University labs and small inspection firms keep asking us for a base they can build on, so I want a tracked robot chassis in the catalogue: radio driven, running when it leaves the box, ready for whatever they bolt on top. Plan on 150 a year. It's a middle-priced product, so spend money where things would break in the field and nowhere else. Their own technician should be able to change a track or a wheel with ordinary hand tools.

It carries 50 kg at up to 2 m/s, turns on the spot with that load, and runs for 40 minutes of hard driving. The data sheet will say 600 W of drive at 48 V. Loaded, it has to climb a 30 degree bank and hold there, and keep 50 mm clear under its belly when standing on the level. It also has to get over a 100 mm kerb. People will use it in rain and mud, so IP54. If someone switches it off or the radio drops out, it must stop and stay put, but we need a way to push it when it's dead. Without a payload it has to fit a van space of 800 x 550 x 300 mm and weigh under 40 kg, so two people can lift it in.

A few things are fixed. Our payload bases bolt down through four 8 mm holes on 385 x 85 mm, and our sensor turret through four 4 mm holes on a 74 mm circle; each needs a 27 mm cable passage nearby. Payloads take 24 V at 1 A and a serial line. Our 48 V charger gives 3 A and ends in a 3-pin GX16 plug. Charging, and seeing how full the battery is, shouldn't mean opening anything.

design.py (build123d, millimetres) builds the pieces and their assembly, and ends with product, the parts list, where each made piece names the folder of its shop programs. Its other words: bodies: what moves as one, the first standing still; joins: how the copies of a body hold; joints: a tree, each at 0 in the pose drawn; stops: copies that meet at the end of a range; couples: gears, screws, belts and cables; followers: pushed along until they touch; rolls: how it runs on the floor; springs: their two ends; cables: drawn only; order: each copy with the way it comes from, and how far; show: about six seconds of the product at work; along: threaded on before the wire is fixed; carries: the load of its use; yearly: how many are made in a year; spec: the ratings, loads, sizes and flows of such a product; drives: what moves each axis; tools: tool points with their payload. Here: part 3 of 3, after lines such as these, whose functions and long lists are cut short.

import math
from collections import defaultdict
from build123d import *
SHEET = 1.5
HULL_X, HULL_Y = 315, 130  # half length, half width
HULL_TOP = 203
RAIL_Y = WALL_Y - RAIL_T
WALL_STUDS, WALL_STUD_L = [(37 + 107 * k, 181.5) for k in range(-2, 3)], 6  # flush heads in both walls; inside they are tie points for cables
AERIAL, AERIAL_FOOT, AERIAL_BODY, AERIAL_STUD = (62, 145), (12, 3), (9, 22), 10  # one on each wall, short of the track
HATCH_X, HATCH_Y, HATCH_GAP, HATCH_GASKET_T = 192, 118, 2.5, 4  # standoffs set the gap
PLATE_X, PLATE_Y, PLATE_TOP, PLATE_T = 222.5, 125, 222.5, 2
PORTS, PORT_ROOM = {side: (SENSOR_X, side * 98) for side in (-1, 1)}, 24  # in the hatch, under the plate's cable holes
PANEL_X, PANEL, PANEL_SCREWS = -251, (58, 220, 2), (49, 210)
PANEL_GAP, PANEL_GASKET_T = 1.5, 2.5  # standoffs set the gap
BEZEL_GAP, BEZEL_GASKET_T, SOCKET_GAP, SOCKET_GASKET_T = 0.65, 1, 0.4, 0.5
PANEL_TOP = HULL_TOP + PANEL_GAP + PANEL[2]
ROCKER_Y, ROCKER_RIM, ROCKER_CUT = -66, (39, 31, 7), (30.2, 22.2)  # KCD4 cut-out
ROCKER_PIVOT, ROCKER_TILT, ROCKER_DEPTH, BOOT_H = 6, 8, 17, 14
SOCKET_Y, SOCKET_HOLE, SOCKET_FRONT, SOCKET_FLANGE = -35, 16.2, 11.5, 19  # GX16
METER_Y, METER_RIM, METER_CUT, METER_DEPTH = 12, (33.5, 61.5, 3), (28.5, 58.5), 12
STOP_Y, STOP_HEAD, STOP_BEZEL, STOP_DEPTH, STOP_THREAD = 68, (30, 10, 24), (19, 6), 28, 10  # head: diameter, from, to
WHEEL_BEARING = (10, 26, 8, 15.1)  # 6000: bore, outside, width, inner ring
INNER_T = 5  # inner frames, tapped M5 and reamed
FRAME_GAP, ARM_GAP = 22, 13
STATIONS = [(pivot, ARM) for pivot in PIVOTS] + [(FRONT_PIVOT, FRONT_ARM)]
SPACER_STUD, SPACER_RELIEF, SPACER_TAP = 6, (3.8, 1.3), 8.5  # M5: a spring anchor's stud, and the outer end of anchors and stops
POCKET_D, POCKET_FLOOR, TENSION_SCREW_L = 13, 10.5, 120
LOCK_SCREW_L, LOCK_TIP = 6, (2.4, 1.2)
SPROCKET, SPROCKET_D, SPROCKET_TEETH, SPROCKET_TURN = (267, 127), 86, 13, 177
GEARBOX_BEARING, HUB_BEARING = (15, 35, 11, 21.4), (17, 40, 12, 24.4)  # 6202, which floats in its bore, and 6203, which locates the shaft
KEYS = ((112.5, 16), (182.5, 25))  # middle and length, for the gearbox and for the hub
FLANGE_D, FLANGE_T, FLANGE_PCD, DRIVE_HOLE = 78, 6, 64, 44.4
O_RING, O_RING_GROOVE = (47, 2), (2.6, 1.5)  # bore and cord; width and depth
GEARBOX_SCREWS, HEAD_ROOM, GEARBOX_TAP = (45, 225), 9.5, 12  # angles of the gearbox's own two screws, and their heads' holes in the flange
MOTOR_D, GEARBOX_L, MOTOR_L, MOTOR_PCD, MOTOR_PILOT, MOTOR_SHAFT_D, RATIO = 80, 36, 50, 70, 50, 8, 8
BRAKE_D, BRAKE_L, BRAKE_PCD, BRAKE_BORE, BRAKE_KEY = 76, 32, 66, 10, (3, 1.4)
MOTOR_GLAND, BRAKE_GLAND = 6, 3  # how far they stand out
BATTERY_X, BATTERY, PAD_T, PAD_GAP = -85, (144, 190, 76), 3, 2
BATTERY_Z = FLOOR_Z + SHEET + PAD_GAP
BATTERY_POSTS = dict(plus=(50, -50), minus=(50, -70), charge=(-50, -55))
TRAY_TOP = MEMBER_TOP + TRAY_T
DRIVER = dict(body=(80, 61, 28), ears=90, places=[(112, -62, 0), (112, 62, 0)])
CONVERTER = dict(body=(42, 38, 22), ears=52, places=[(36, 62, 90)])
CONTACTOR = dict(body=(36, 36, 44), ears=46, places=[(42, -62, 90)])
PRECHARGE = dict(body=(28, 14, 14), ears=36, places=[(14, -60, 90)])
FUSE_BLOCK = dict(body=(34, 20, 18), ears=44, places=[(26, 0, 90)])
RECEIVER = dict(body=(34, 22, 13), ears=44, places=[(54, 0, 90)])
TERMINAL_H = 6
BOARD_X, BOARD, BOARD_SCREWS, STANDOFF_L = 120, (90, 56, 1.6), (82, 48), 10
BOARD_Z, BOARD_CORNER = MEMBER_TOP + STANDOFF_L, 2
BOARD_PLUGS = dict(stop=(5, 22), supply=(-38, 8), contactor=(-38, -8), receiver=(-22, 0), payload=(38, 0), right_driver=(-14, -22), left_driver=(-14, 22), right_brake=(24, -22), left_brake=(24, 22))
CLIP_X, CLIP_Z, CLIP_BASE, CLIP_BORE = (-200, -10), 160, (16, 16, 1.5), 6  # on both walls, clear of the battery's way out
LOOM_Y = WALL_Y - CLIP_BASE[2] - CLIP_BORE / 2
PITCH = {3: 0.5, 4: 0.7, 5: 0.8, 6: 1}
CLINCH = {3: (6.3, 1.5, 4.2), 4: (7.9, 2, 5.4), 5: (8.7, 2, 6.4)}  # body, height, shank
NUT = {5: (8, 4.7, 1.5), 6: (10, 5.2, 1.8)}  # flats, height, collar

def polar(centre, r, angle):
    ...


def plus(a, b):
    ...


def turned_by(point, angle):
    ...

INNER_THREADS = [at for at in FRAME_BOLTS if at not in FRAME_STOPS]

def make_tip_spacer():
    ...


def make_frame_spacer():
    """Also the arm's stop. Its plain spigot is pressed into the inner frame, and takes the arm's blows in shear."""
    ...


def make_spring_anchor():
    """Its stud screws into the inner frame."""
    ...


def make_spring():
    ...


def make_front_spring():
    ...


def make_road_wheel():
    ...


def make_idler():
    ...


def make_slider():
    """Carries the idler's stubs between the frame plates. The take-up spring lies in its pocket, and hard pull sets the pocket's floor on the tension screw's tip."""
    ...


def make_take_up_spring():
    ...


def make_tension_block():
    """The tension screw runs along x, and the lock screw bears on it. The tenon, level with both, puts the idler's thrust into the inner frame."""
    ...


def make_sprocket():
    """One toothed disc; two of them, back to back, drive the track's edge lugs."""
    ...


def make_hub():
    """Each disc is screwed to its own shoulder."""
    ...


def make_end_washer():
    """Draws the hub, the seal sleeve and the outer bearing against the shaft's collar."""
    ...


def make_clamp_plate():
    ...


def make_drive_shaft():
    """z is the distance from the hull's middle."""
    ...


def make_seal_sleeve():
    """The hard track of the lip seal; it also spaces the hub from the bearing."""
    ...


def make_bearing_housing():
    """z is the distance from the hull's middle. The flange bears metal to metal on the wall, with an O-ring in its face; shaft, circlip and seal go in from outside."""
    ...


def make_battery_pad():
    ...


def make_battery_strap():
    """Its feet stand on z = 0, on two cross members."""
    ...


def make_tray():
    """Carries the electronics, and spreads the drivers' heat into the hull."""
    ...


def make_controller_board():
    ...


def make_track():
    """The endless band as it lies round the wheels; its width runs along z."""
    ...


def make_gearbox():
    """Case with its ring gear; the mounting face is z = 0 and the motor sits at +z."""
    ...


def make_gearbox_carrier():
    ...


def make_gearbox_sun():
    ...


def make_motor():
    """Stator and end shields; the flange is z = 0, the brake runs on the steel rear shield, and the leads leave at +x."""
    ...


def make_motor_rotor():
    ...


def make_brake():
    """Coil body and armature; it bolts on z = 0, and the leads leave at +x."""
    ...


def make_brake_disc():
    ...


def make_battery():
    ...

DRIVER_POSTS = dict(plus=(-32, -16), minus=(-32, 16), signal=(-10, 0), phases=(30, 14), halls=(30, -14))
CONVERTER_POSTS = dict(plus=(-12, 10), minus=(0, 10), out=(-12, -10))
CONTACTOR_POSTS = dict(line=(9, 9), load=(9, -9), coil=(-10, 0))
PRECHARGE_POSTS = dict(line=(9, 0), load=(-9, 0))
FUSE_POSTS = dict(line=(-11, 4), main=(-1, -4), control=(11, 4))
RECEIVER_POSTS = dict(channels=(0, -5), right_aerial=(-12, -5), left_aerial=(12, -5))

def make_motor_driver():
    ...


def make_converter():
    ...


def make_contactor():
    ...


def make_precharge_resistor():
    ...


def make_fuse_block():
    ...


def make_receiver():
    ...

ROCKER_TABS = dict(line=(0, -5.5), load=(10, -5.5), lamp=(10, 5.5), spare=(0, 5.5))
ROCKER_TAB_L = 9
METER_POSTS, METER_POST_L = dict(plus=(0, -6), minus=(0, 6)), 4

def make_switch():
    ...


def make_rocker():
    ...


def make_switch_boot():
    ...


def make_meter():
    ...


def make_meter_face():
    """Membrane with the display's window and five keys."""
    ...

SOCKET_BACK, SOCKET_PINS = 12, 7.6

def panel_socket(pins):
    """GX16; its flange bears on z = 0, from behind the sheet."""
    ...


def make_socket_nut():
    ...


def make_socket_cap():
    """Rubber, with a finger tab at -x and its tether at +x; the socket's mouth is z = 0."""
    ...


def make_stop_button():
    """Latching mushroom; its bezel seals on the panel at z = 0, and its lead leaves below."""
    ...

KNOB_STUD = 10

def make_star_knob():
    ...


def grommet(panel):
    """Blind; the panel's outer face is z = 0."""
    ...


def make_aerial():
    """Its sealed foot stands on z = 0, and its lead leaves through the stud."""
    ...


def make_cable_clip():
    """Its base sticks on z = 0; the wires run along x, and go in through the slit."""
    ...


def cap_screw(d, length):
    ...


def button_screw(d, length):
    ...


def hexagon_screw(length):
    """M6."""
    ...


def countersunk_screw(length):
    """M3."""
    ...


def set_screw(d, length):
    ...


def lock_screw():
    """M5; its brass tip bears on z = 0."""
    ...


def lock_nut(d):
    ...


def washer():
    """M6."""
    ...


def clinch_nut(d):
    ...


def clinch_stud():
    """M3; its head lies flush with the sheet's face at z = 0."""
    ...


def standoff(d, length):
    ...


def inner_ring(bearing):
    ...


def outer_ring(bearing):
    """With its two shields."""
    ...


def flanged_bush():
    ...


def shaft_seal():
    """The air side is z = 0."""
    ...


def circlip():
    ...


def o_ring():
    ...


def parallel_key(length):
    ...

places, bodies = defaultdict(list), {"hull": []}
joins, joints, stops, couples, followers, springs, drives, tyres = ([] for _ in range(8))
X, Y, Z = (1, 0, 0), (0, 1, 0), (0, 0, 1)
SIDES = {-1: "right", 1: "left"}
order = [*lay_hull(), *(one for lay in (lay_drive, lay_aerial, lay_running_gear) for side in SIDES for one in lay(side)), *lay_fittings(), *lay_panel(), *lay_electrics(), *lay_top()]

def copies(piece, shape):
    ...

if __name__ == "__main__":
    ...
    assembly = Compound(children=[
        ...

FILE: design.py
        *copies("Tip spacer", make_tip_spacer()),  # Tip spacer
        *copies("Frame spacer", make_frame_spacer()),  # Frame spacer
        *copies("Spring anchor", make_spring_anchor()),  # Spring anchor
        *copies("Spring", make_spring()),  # Spring
        *copies("Front spring", make_front_spring()),  # Front spring
        *copies("Road wheel", make_road_wheel()),  # Road wheel
        *copies("Idler", make_idler()),  # Idler
        *copies("Slider", make_slider()),  # Slider
        *copies("Take-up spring", make_take_up_spring()),  # Take-up spring
        *copies("Tension block", make_tension_block()),  # Tension block
        *copies("Sprocket", make_sprocket()),  # Sprocket
        *copies("Hub", make_hub()),  # Hub
        *copies("End washer", make_end_washer()),  # End washer
        *copies("Clamp plate", make_clamp_plate()),  # Clamp plate
        *copies("Drive shaft", make_drive_shaft()),  # Drive shaft
        *copies("Seal sleeve", make_seal_sleeve()),  # Seal sleeve
        *copies("Bearing housing", make_bearing_housing()),  # Bearing housing
        *copies("Battery pad", make_battery_pad()),  # Battery pad
        *copies("Battery strap", make_battery_strap()),  # Battery strap
        *copies("Tray", make_tray()),  # Tray
        *copies("Controller board", make_controller_board()),  # Controller board
        *copies("Track", make_track()),  # Track
        *copies("Gearbox", make_gearbox()),  # Gearbox
        *copies("Gearbox carrier", make_gearbox_carrier()),  # Gearbox carrier
        *copies("Gearbox sun", make_gearbox_sun()),  # Gearbox sun
        *copies("Motor", make_motor()),  # Motor
        *copies("Motor rotor", make_motor_rotor()),  # Motor rotor
        *copies("Brake", make_brake()),  # Brake
        *copies("Brake disc", make_brake_disc()),  # Brake disc
        *copies("Battery", make_battery()),  # Battery
        *copies("Motor driver", make_motor_driver()),  # Motor driver
        *copies("Converter", make_converter()),  # Converter
        *copies("Contactor", make_contactor()),  # Contactor
        *copies("Precharge resistor", make_precharge_resistor()),  # Precharge resistor
        *copies("Fuse block", make_fuse_block()),  # Fuse block
        *copies("Receiver", make_receiver()),  # Receiver
        *copies("Aerial", make_aerial()),  # Aerial
        *copies("Cable clip", make_cable_clip()),  # Cable clip
        *copies("Switch", make_switch()),  # Switch
        *copies("Rocker", make_rocker()),  # Rocker
        *copies("Switch boot", make_switch_boot()),  # Switch boot
        *copies("Meter", make_meter()),  # Meter
        *copies("Meter face", make_meter_face()),  # Meter face
        *copies("Charge socket", panel_socket(3)),  # Charge socket
        *copies("Socket nut", make_socket_nut()),  # Socket nut
        *copies("Payload socket", panel_socket(5)),  # Payload socket
        *copies("Payload socket nut", make_socket_nut()),  # Payload socket nut
        *copies("Socket cap", make_socket_cap()),  # Socket cap
        *copies("Star knob", make_star_knob()),  # Star knob
        *copies("Grommet", grommet(SHEET)),  # Grommet
        *copies("Stop button", make_stop_button()),  # Stop button
        *copies("Stop button nut", make_socket_nut()),  # Stop button nut
        *copies("Wheel bearing inner", inner_ring(WHEEL_BEARING)),  # Wheel bearing inner
        *copies("Wheel bearing outer", outer_ring(WHEEL_BEARING)),  # Wheel bearing outer
        *copies("Gearbox bearing inner", inner_ring(GEARBOX_BEARING)),  # Gearbox bearing inner
        *copies("Gearbox bearing outer", outer_ring(GEARBOX_BEARING)),  # Gearbox bearing outer
        *copies("Hub bearing inner", inner_ring(HUB_BEARING)),  # Hub bearing inner
        *copies("Hub bearing outer", outer_ring(HUB_BEARING)),  # Hub bearing outer
        *copies("Arm bush", flanged_bush()),  # Arm bush
        *copies("Shaft seal", shaft_seal()),  # Shaft seal
        *copies("O-ring", o_ring()),  # O-ring
        *copies("Circlip", circlip()),  # Circlip
        *copies("Gearbox key", parallel_key(KEYS[0][1])),  # Gearbox key
        *copies("Hub key", parallel_key(KEYS[1][1])),  # Hub key
        *copies("Board standoff", standoff(3, STANDOFF_L)),  # Board standoff
        *copies("Panel standoff", standoff(3, SHEET + PANEL_GAP)),  # Panel standoff
        *copies("Hatch standoff", standoff(4, SHEET + HATCH_GAP)),  # Hatch standoff
        *copies("Wall stud", clinch_stud()),  # Wall stud
        *copies("Clinch nut M3", clinch_nut(3)),  # Clinch nut M3
        *copies("Clinch nut M4", clinch_nut(4)),  # Clinch nut M4
        *copies("Clinch nut M5", clinch_nut(5)),  # Clinch nut M5
        *copies("Washer M6", washer()),  # Washer M6
        *copies("Lock nut M5", lock_nut(5)),  # Lock nut M5
        *copies("Lock nut M6", lock_nut(6)),  # Lock nut M6
        *copies("Lock screw", lock_screw()),  # Lock screw
        *copies("Tie screw", countersunk_screw(20)),  # Tie screw
        *copies("Tension screw", hexagon_screw(TENSION_SCREW_L)),  # Tension screw
        *copies("Hatch screw", button_screw(4, 6)),  # Hatch screw
        *copies("Sprocket screw", button_screw(5, 16)),  # Sprocket screw
        *copies("Blanking screw M3", set_screw(3, 3)),  # Blanking screw M3
        *copies("Blanking screw M6", set_screw(6, 6)),  # Blanking screw M6
        *copies("Screw M3x6", cap_screw(3, 6)),  # Screw M3x6
        *copies("Screw M4x8", cap_screw(4, 8)),  # Screw M4x8
        *copies("Screw M4x40", cap_screw(4, 40)),  # Screw M4x40
        *copies("Screw M4x50", cap_screw(4, 50)),  # Screw M4x50
        *copies("Screw M5x10", cap_screw(5, 10)),  # Screw M5x10
        *copies("Screw M5x16", cap_screw(5, 16)),  # Screw M5x16
        *copies("Screw M5x20", cap_screw(5, 20)),  # Screw M5x20
        *copies("Screw M5x25", cap_screw(5, 25)),  # Screw M5x25
        *copies("Screw M5x30", cap_screw(5, 30)),  # Screw M5x30
        *copies("Screw M5x90", cap_screw(5, 90)),  # Screw M5x90
        *copies("Screw M6x16", cap_screw(6, 16)),  # Screw M6x16
        *copies("Screw M6x20", cap_screw(6, 20)),  # Screw M6x20
        *copies("Screw M6x80", cap_screw(6, 80)),  # Screw M6x80
    ])


# ======================================================================== The product
def made(material, finish, *pieces, **more):
    return {piece: {"folder": piece.lower().replace(" ", "_").replace("-", "_"), "material": material, "finish": finish, **more} for piece in pieces}


def bought(name, material, finish, grams, **more):
    return {"bought": name, "material": material, "finish": finish, "grams": grams, **more}


def thread(d, low, high, at=(0, 0), male=False):
    return {"male": male, "d": d, "pitch": PITCH.get(d, 1), "from": [*at, low], "to": [*at, high]}


STEEL, TURNED, BLACK = "mild steel S235", "free-cutting steel 11SMnPb30", "#17181a paint"
MOTOR = "brushless motor 80 mm, 48 V 300 W, 3400 rpm, 0.84 N m, Hall sensors, winding thermistor, two shaft ends"
GEARBOX = "planetary gearbox 80 mm, 8:1, 25 N m, keyed hollow output 15"
BRAKE = "spring-applied brake 2 N m, 24 V 15 W, bore 10, 76 x 32"
SWITCH = "rocker switch KCD4, cut-out 30.2 x 22.2, 2-pole, 16 A, 48 V lamp, with splash boot"
METER = "battery meter 61 x 33, 8 to 70 V"
STOP_BUTTON = "emergency-stop button for a 16 mm hole, red head 30, latching, turn to release, 2 break contacts, IP65"
SOCKET, PAYLOAD_SOCKET = "GX16 aviation connector, panel socket, 3 pins, 7 A", "GX16 aviation connector, panel socket, 5 pins, 5 A"

# Screws without a lock nut take medium threadlocker. Those that pass through the hull also take sealant under the head, which isn't drawn
pieces = {
    **made(STEEL, BLACK, "Tub", "Nose", "Tail", "Side rail", "Cross member", "Motor saddle", "Backing plate", "Bearer", "Battery cradle", "Battery strap", "Hatch", "Payload plate", "Stiffener", "Stiffener bar",
           "Outer frame", "Inner arm", "Right arm", "Left arm", "Inner front arm", "Right front arm", "Left front arm"),
    **made(STEEL, BLACK, "Inner frame", threads=[thread(5, 0, INNER_T, at) for at in INNER_THREADS]),
    **made(TURNED, "black zinc", "Pivot post", "Wheel stub", "Idler stub", "Axle spacer", "Tie spacer", "Tip spacer"),
    **made(TURNED, "black zinc", "Frame spacer", threads=[thread(5, FRAME_GAP, FRAME_GAP - SPACER_TAP)]),
    **made(TURNED, "black zinc", "Spring anchor", threads=[thread(5, -SPACER_RELIEF[1], -SPACER_STUD, male=True), thread(5, FRAME_GAP, FRAME_GAP - SPACER_TAP)]),
    **made(STEEL, "zinc steel", "End washer"),
    **made("spring steel", "zinc steel", "Spring", "Front spring", "Take-up spring"),
    **made("stainless steel 304", "stainless steel", "Clamp plate", "Panel", "Panel rib"),
    **made("acetal (POM)", "#1a1a1c plastic", "Road wheel", "Idler", "Sprocket"),
    **made("aluminium 6061-T6", BLACK, "Handle"),
    **made("aluminium 6061-T6", "black anodised", "Slider", "Tension block", "Hub", "Bearing housing"),
    **made("aluminium 5052-H32", "aluminium", "Tray"),
    **made("steel C45", "blackened steel", "Drive shaft"),
    **made("stainless steel 420", "bright steel", "Seal sleeve"),
    **made("foam", "black foam", "Hatch gasket", "Panel gasket", "Switch gasket", "Meter gasket", "Battery pad"),  # soft EPDM, squeezed 33 to 40%
    **made("rubber NBR", "black rubber", "Socket gasket"),
    **made("FR4", "green plastic", "Controller board"),
    "Track": bought("endless rubber track, 80 wide, 68 lugs at 22 pitch, aramid cord", "rubber", "#232426 rubber", 1150),
    "Motor": bought(MOTOR, "steel and aluminium", "black paint", 1000, threads=[thread(4, MOTOR_L, MOTOR_L - 10, polar((0, 0), BRAKE_PCD / 2, 180 + 120 * k)) for k in range(3)]),
    "Motor rotor": bought(MOTOR, "steel", "bright steel", 350),
    "Gearbox": bought(GEARBOX, "steel and aluminium", "aluminium", 620, threads=[
        *(thread(5, 0, GEARBOX_TAP, polar((0, 0), FLANGE_PCD / 2, 45 * k)) for k in range(8)),
        *(thread(4, GEARBOX_L, GEARBOX_L - 9, polar((0, 0), MOTOR_PCD / 2, 45 + 90 * k)) for k in range(4))]),
    "Gearbox carrier": bought(GEARBOX, "steel", "bright steel", 240),

    "Gearbox sun": bought(GEARBOX, "steel", "bright steel", 15),
    "Brake": bought(BRAKE, STEEL, "zinc steel", 597),
    "Brake disc": bought(BRAKE, "steel hub, aluminium disc with linings", "dark grey paint", 53),
    "Battery": bought("lithium-ion battery pack 48 V 20 Ah, 13S4P of 21700 cells, with 60 A protection board, thermistor and a charge port fused at 5 A", "cells in PVC sleeve", "blue plastic", 4800),
    "Motor driver": bought("brushless motor driver, 18 to 80 V, 10 A, 25 A peak, Hall and thermistor inputs, braking voltage limit", "aluminium", BLACK, 230),
    "Converter": bought("DC-DC converter 48 V to 24 V, 3 A, output proof against back-feeding, potted", "aluminium", "aluminium", 75),
    "Contactor": bought("DC contactor 50 A 72 V, coil 24 V 3 W", "PBT-GF30", "black plastic", 130),
    "Precharge resistor": bought("precharge resistor 100 ohm 25 W, aluminium clad, with blocking diode", "aluminium", "aluminium", 14),
    "Fuse block": bought("fuse block 80 V with 40 A and 3 A blade fuses", "PA6", "black plastic", 25),
    "Receiver": bought("radio receiver 2.4 GHz, 6 channels, 5 V, two aerial inputs, with failsafe", "ABS", "black plastic", 14),
    "Aerial": bought("stub aerial 2.4 GHz, 9 x 22, M6 stud, sealed foot, IP67, with coaxial lead", "TPE over brass", "black rubber", 5, threads=[thread(6, 0, -AERIAL_STUD, male=True)]),
    "Cable clip": bought("self-adhesive cable clip for 6 mm, 16 x 16", "PA6", "black plastic", 0.7),
    "Switch": bought(SWITCH, "PA6", "black plastic", 15),
    "Rocker": bought(SWITCH, "PC", "#d0202a plastic", 4),
    "Switch boot": bought(SWITCH, "silicone", "clear", 2),
    "Meter": bought(METER, "ABS", "black plastic", 19),
    "Meter face": bought(METER, "PET", "#9a9ca0 plastic", 1),
    **{piece: bought(name, "zinc alloy, nickel plated", "nickel", 12, threads=[thread(16, 0, SOCKET_FRONT, male=True)]) for piece, name in (("Charge socket", SOCKET), ("Payload socket", PAYLOAD_SOCKET))},
    **{piece: bought(name, "brass, nickel plated", "nickel", 1.4, threads=[thread(16, 0, 2)]) for piece, name in (("Socket nut", SOCKET), ("Payload socket nut", PAYLOAD_SOCKET))},
    "Socket cap": bought("rubber dust cap for GX16, tethered", "rubber", "black rubber", 2),
    "Star knob": bought("star knob 25, low form, M5x10 stud", "PA6-GF30", "black plastic", 7, threads=[thread(5, 0, -KNOB_STUD, male=True)]),
    "Grommet": bought("rubber grommet, blind, for a 16 mm hole, 16 x 12, 1.5 mm panel", "rubber", "black rubber", 1.5, flexible=True),
    "Stop button": bought(STOP_BUTTON, "PA6", "#d0202a plastic", 20, threads=[thread(16, 0, -STOP_THREAD, male=True)]),
    "Stop button nut": bought(STOP_BUTTON, "brass, nickel plated", "nickel", 1.4, threads=[thread(16, 0, 2)]),
    "Arm bush": bought("flanged plain bush 10 x 12 x 7, flange 18, plastic", "filled pa6 with solid lubricant", "dark grey plastic", 0.56),
    "Shaft seal": bought("rotary shaft seal 25 x 40 x 7, type AS, nbr", "rubber", "black rubber", 12),
    "O-ring": {"bought": f"ORING {O_RING[0]}x{O_RING[1]}"},
    "Circlip": bought("bore circlip DIN 472 40 x 1.75, groove 42.5 x 1.85", "spring steel", "blackened spring steel", 4.7, flexible=True),
    "Gearbox key": bought("parallel key DIN6885 A 5 x 5 x 16, steel C45", "steel C45", "bright steel", 2.9),
    "Hub key": bought("parallel key DIN6885 A 5 x 5 x 25, steel C45", "steel C45", "bright steel", 4.7),
    "Board standoff": {"bought": f"STANDOFF M3x{STANDOFF_L}"},
    "Panel standoff": {"bought": f"STANDOFF M3x{SHEET + PANEL_GAP:g}"},
    "Hatch standoff": {"bought": f"STANDOFF M4x{SHEET + HATCH_GAP:g}"},
    **{f"Wheel bearing {ring}": {"bought": "BEARING 6000"} for ring in ("inner", "outer")},
    **{f"Gearbox bearing {ring}": {"bought": "BEARING 6202"} for ring in ("inner", "outer")},
    **{f"Hub bearing {ring}": {"bought": "BEARING 6203"} for ring in ("inner", "outer")},
    "Wall stud": {"bought": f"STUD M3x{WALL_STUD_L}", "finish": "blackened steel"},
    **{f"Clinch nut M{d}": {"bought": f"CLINCH M{d}"} for d in CLINCH},
    **{piece: {"bought": "ISO4762 " + piece.split()[1], "finish": "stainless steel"} for piece in places if piece.startswith("Screw M")},
    "Tension screw": {"bought": f"ISO4017 M6x{TENSION_SCREW_L}", "finish": "blackened steel"},  # a hexagon head, for a spanner's room inside the track
    "Washer M6": {"bought": "ISO7089 M6"},
    **{f"Lock nut M{d}": {"bought": f"ISO7040 M{d}"} for d in NUT},
    "Lock screw": bought("set screw with brass tip M5 x 6, socket 2.5", "stainless steel 304, brass tip", "stainless steel", 0.6, threads=[thread(5, LOCK_TIP[1], LOCK_SCREW_L, male=True)]),
    "Tie screw": {"bought": "ISO10642 M3x20", "finish": "stainless steel"},
    "Hatch screw": {"bought": "ISO7380 M4x6", "finish": "stainless steel"},
    "Sprocket screw": {"bought": "ISO7380 M5x16", "finish": "stainless steel"},
    "Blanking screw M3": {"bought": "ISO4026 M3x3", "finish": "blackened steel"},
    "Blanking screw M6": {"bought": "ISO4026 M6x6", "finish": "blackened steel"},
}

# Supply rails, all from the 48 V 20 Ah pack and its 60 A protection board. The panel's GX16 socket charges it at 3 A, through the 5 A fuse of its charge port.
#   48 V drive, 16 A rated and 43 A for the seconds of peak torque: 40 A fuse and contactor (4 mm2), both motor drivers (2.5 mm2); each driver feeds its motor's phases (3 x 1.5 mm2).
#   48 V control, 1.8 A: 3 A fuse, red rocker switch, then the meter, the rocker's lamp, the converter and the precharge resistor (0.5 mm2).
#   24 V, 2.7 A: converter to the controller board, which switches the contactor's coil (0.13 A) and both brakes (0.62 A each), and feeds the payload socket (1.2 A, self-resetting fuse).
#   5 V, 0.2 A: made on the board for its processor and the receiver, which has an aerial on each wall. Each driver reads its motor's Hall sensors and thermistor by one cable.
# The board sends each driver speed, direction and enable, and counts its speed pulses. It closes the contactor 2 s after the rocker, when the resistor has charged the drivers.
# The drivers stand 80 V. They feed braking energy back up to 55 V; with a full pack they brake by shorting the phases instead.
# The mushroom button breaks the 24 V feed of the contactor's coil and both brakes. When it is turned out, the board waits until the rocker has been off and on.
# The red rocker, or a lost radio link, also drops the contactor and lets the brakes close.
# The payload socket has 24 V, ground, two serial lines and a release line. The release plug pulls that line down through a resistor, which keeps the contactor off.
# Its button, on a lead, grounds the line and opens the brakes only while it is held, so that the robot can be pushed; if the pack is dead, that plug also brings the 24 V.
# The hull has no vents: the motors shed their heat through gearboxes and side rails into its walls, and the drivers through the tray. Level running takes half the rated torque,
# and open brakes are held at half voltage. On long climbs the drivers lower the current from 110 C in a winding, and the pack's board cuts out at 60 C.
# The panel's plugs, the terminals' lugs and the loom's ties aren't drawn
RED, DARK, GREY = "red plastic", "black plastic", "grey plastic"
PACK_WIRE, MAIN_WIRE, THIN_WIRE, COAX, PAIR, SIGNAL, MOTOR_CABLE = 4.2, 3.6, 2, 1.4, 3, 3.5, 5.5


def lead(d, finish, *corners):
    """A cable that follows the corners, bent at four diameters."""
    points = [Vector(corner) for corner in corners]
    ways = [(b - a).normalized() for a, b in zip(points, points[1:])]
    stations = [(points[0], ways[0])]
    for point, before, after in zip(points[1:], ways, ways[1:]):
        setback = 4 * d * math.tan(math.radians(before.get_angle(after)) / 2)
        stations += [(point - before * setback, before), (point + after * setback, after)]
    return {"d": d, "finish": finish, "through": [["hull", list(point), list(way)] for point, way in stations + [(points[-1], ways[-1])]]}


def arch(d, finish, start, end, level, *via):
    """From one upright terminal to another, by a run at that level."""
    return lead(d, finish, start, *((x, y, level) for x, y in (start[:2], *via, end[:2])), end)


def drop(d, finish, start, end, level):
    """From the tray, over and down into a gland that faces it."""
    return lead(d, finish, start, (*start[:2], level), (end[0] - 5 * d, end[1], level), (end[0] - 5 * d, *end[1:]), end)


def terminals(unit, posts, number=0):
    x, y, turn = unit["places"][number]
    return {name: (*plus((x, y), turned_by(at, turn)), TRAY_TOP + unit["body"][2] + TERMINAL_H) for name, at in posts.items()}


def beside(at, dx, dy):
    """For a second wire on one terminal."""
    return at[0] + dx, at[1] + dy, at[2]


def along_wall(side):
    """Through the two clips on that wall."""
    return (CLIP_X[0] - CLIP_BASE[0] - 2, side * LOOM_Y), (CLIP_X[1] + CLIP_BASE[0] + 2, side * LOOM_Y)


def lay_cables():
    pack = {name: (BATTERY_X + x, y, BATTERY_Z + BATTERY[2] + TERMINAL_H) for name, (x, y) in BATTERY_POSTS.items()}
    plug = {name: (BOARD_X + x, y, BOARD_Z + BOARD[2]) for name, (x, y) in BOARD_PLUGS.items()}
    tab = {name: (PANEL_X + x, ROCKER_Y + y, PANEL_TOP + BEZEL_GAP - ROCKER_DEPTH - ROCKER_TAB_L) for name, (x, y) in ROCKER_TABS.items()}
    meter = {name: (PANEL_X + x, METER_Y + y, PANEL_TOP + BEZEL_GAP - METER_DEPTH - METER_POST_L) for name, (x, y) in METER_POSTS.items()}
    right, left = (terminals(DRIVER, DRIVER_POSTS, number) for number in (0, 1))
    fuse, contactor = terminals(FUSE_BLOCK, FUSE_POSTS), terminals(CONTACTOR, CONTACTOR_POSTS)
    converter, receiver, precharge = terminals(CONVERTER, CONVERTER_POSTS), terminals(RECEIVER, RECEIVER_POSTS), terminals(PRECHARGE, PRECHARGE_POSTS)
    socket = (PANEL_X + SOCKET_PINS / 2, SOCKET_Y, PANEL_TOP - PANEL[2] - SOCKET_GAP - SOCKET_BACK)
    payload = (*plus(PORTS[1], (0, SOCKET_PINS / 2)), HULL_TOP + HATCH_GAP - SOCKET_GAP - SOCKET_BACK)
    low, high = CLIP_Z - 1.1, CLIP_Z + 1.1  # two wires lie in each clip
    loom = [arch(PACK_WIRE, RED, pack["plus"], fuse["line"], 172),
            arch(PACK_WIRE, RED, fuse["main"], contactor["line"], 180),
            arch(MAIN_WIRE, RED, beside(contactor["load"], 2, -2), right["plus"], 178),
            arch(MAIN_WIRE, RED, beside(contactor["load"], 2, 2), left["plus"], 178),
            arch(MAIN_WIRE, DARK, beside(pack["minus"], 5, 2), right["minus"], 186, (0, -30), (55, -30)),
            arch(MAIN_WIRE, DARK, beside(pack["minus"], 0, 2), left["minus"], 191, (-20, 78), (50, 78)),
            arch(THIN_WIRE, RED, tab["line"], fuse["control"], low, *along_wall(-1), (4, -10)),
            arch(THIN_WIRE, RED, beside(tab["load"], 0, -1.5), beside(converter["plus"], 0, 1.5), high, *along_wall(-1), (7, 30)),
            arch(THIN_WIRE, RED, beside(converter["plus"], 0, -1.5), precharge["line"], 155, (14, 35)),
            arch(THIN_WIRE, RED, precharge["load"], beside(contactor["load"], -2, 0), 171),
            arch(THIN_WIRE, RED, beside(tab["load"], 0, 1.5), meter["plus"], 168, (-215, -55), (-215, -20)),
            arch(THIN_WIRE, DARK, tab["lamp"], beside(meter["minus"], 0, -1.2), 171, (-230, 0)),
            arch(THIN_WIRE, DARK, beside(meter["minus"], 0, 1.2), beside(converter["minus"], -1.2, 0), low, *along_wall(1)),
            arch(THIN_WIRE, DARK, beside(converter["minus"], 1.2, 0), beside(left["minus"], 0, -3), 164),
            lead(PAIR, GREY, socket, (*socket[:2], 174), (-200, SOCKET_Y, 174), (*pack["charge"][:2], 174), pack["charge"]),
            arch(PAIR, GREY, converter["out"], plug["supply"], 159),
            arch(THIN_WIRE, GREY, (PANEL_X, STOP_Y, PANEL_TOP - STOP_DEPTH), plug["stop"], high, *along_wall(1), (125, 110)),
            arch(PAIR, GREY, plug["contactor"], contactor["coil"], 191, (70, -72)),
            arch(SIGNAL, GREY, plug["payload"], payload, 178, (120, 102)),  # long enough to lay the hatch aside
            *(arch(THIN_WIRE, GREY, beside(receiver["channels"], 0, dy), beside(plug["receiver"], 0, dy), 145) for dy in (-2.5, 2.5))]  # a servo lead for each channel
    for side, driver in zip(SIDES, (right, left)):
        motor_y, gland_x = side * (RAIL_Y - GEARBOX_L - MOTOR_L / 2), SPROCKET[0] - MOTOR_D / 2 - MOTOR_GLAND
        brake = (SPROCKET[0] - BRAKE_D / 2 - BRAKE_GLAND, side * (RAIL_Y - GEARBOX_L - MOTOR_L - BRAKE_L / 2), SPROCKET[1])
        stud, mast = (AERIAL[0], side * (HULL_Y - AERIAL_STUD), AERIAL[1]), receiver[f"{SIDES[side]}_aerial"]
        loom += [arch(SIGNAL, GREY, plug[f"{SIDES[side]}_driver"], driver["signal"], 163),
                 drop(MOTOR_CABLE, DARK, driver["phases"], (gland_x, motor_y + MOTOR_GLAND, SPROCKET[1]), 172),
                 drop(SIGNAL, GREY, driver["halls"], (gland_x, motor_y - MOTOR_GLAND, SPROCKET[1]), 163),
                 drop(PAIR, GREY, plug[f"{SIDES[side]}_brake"], brake, 155),
                 lead(COAX, GREY, mast, (*mast[:2], AERIAL[1]), (AERIAL[0] + 3, side * 40, AERIAL[1]), (AERIAL[0] + 3, side * 85, AERIAL[1]), (AERIAL[0], side * 105, AERIAL[1]), stud)]
    return loom


def ridge_under(*numbers):
    return {f"{side} arm {k}": arm["swing"][1] * (k in numbers) for side in SIDES.values() for k, (_, arm) in enumerate(STATIONS, 1)}


product = {
    "name": "TR500 tracked robot chassis",
    "yearly": 150,
    "pieces": pieces,
    "bodies": bodies,
    "joins": joins,
    "joints": joints,
    "stops": stops,
    "couples": couples,
    "followers": followers,
    "springs": springs,
    "drives": drives,  # each brake holds 16 N m at its sprocket; sprockets and tracks are open
    "rolls": {"along": X, "wheels": tyres},
    "tools": [{"on": "Payload plate-1", "at": [0, 0, PLATE_TOP], "payload_kg": 50}],
    "carries": [{"on": ["Payload plate-1"], "newtons": 490}],
    "cables": lay_cables(),
    "order": order,
    "show": [{"move": {"roll": 250}, "seconds": 1.2},
             *({"move": {"roll": 250 + 100 * k, **ridge_under(k)}, "seconds": 0.5, "steady": True} for k in range(1, 7)),
             {"move": {"roll": 0}, "seconds": 2}],
    "spec": {"size": [690, 474, 233], "grams": 38000, "volts": 48, "watts": 600, "ip": 54, "run_hours": 0.67},
}
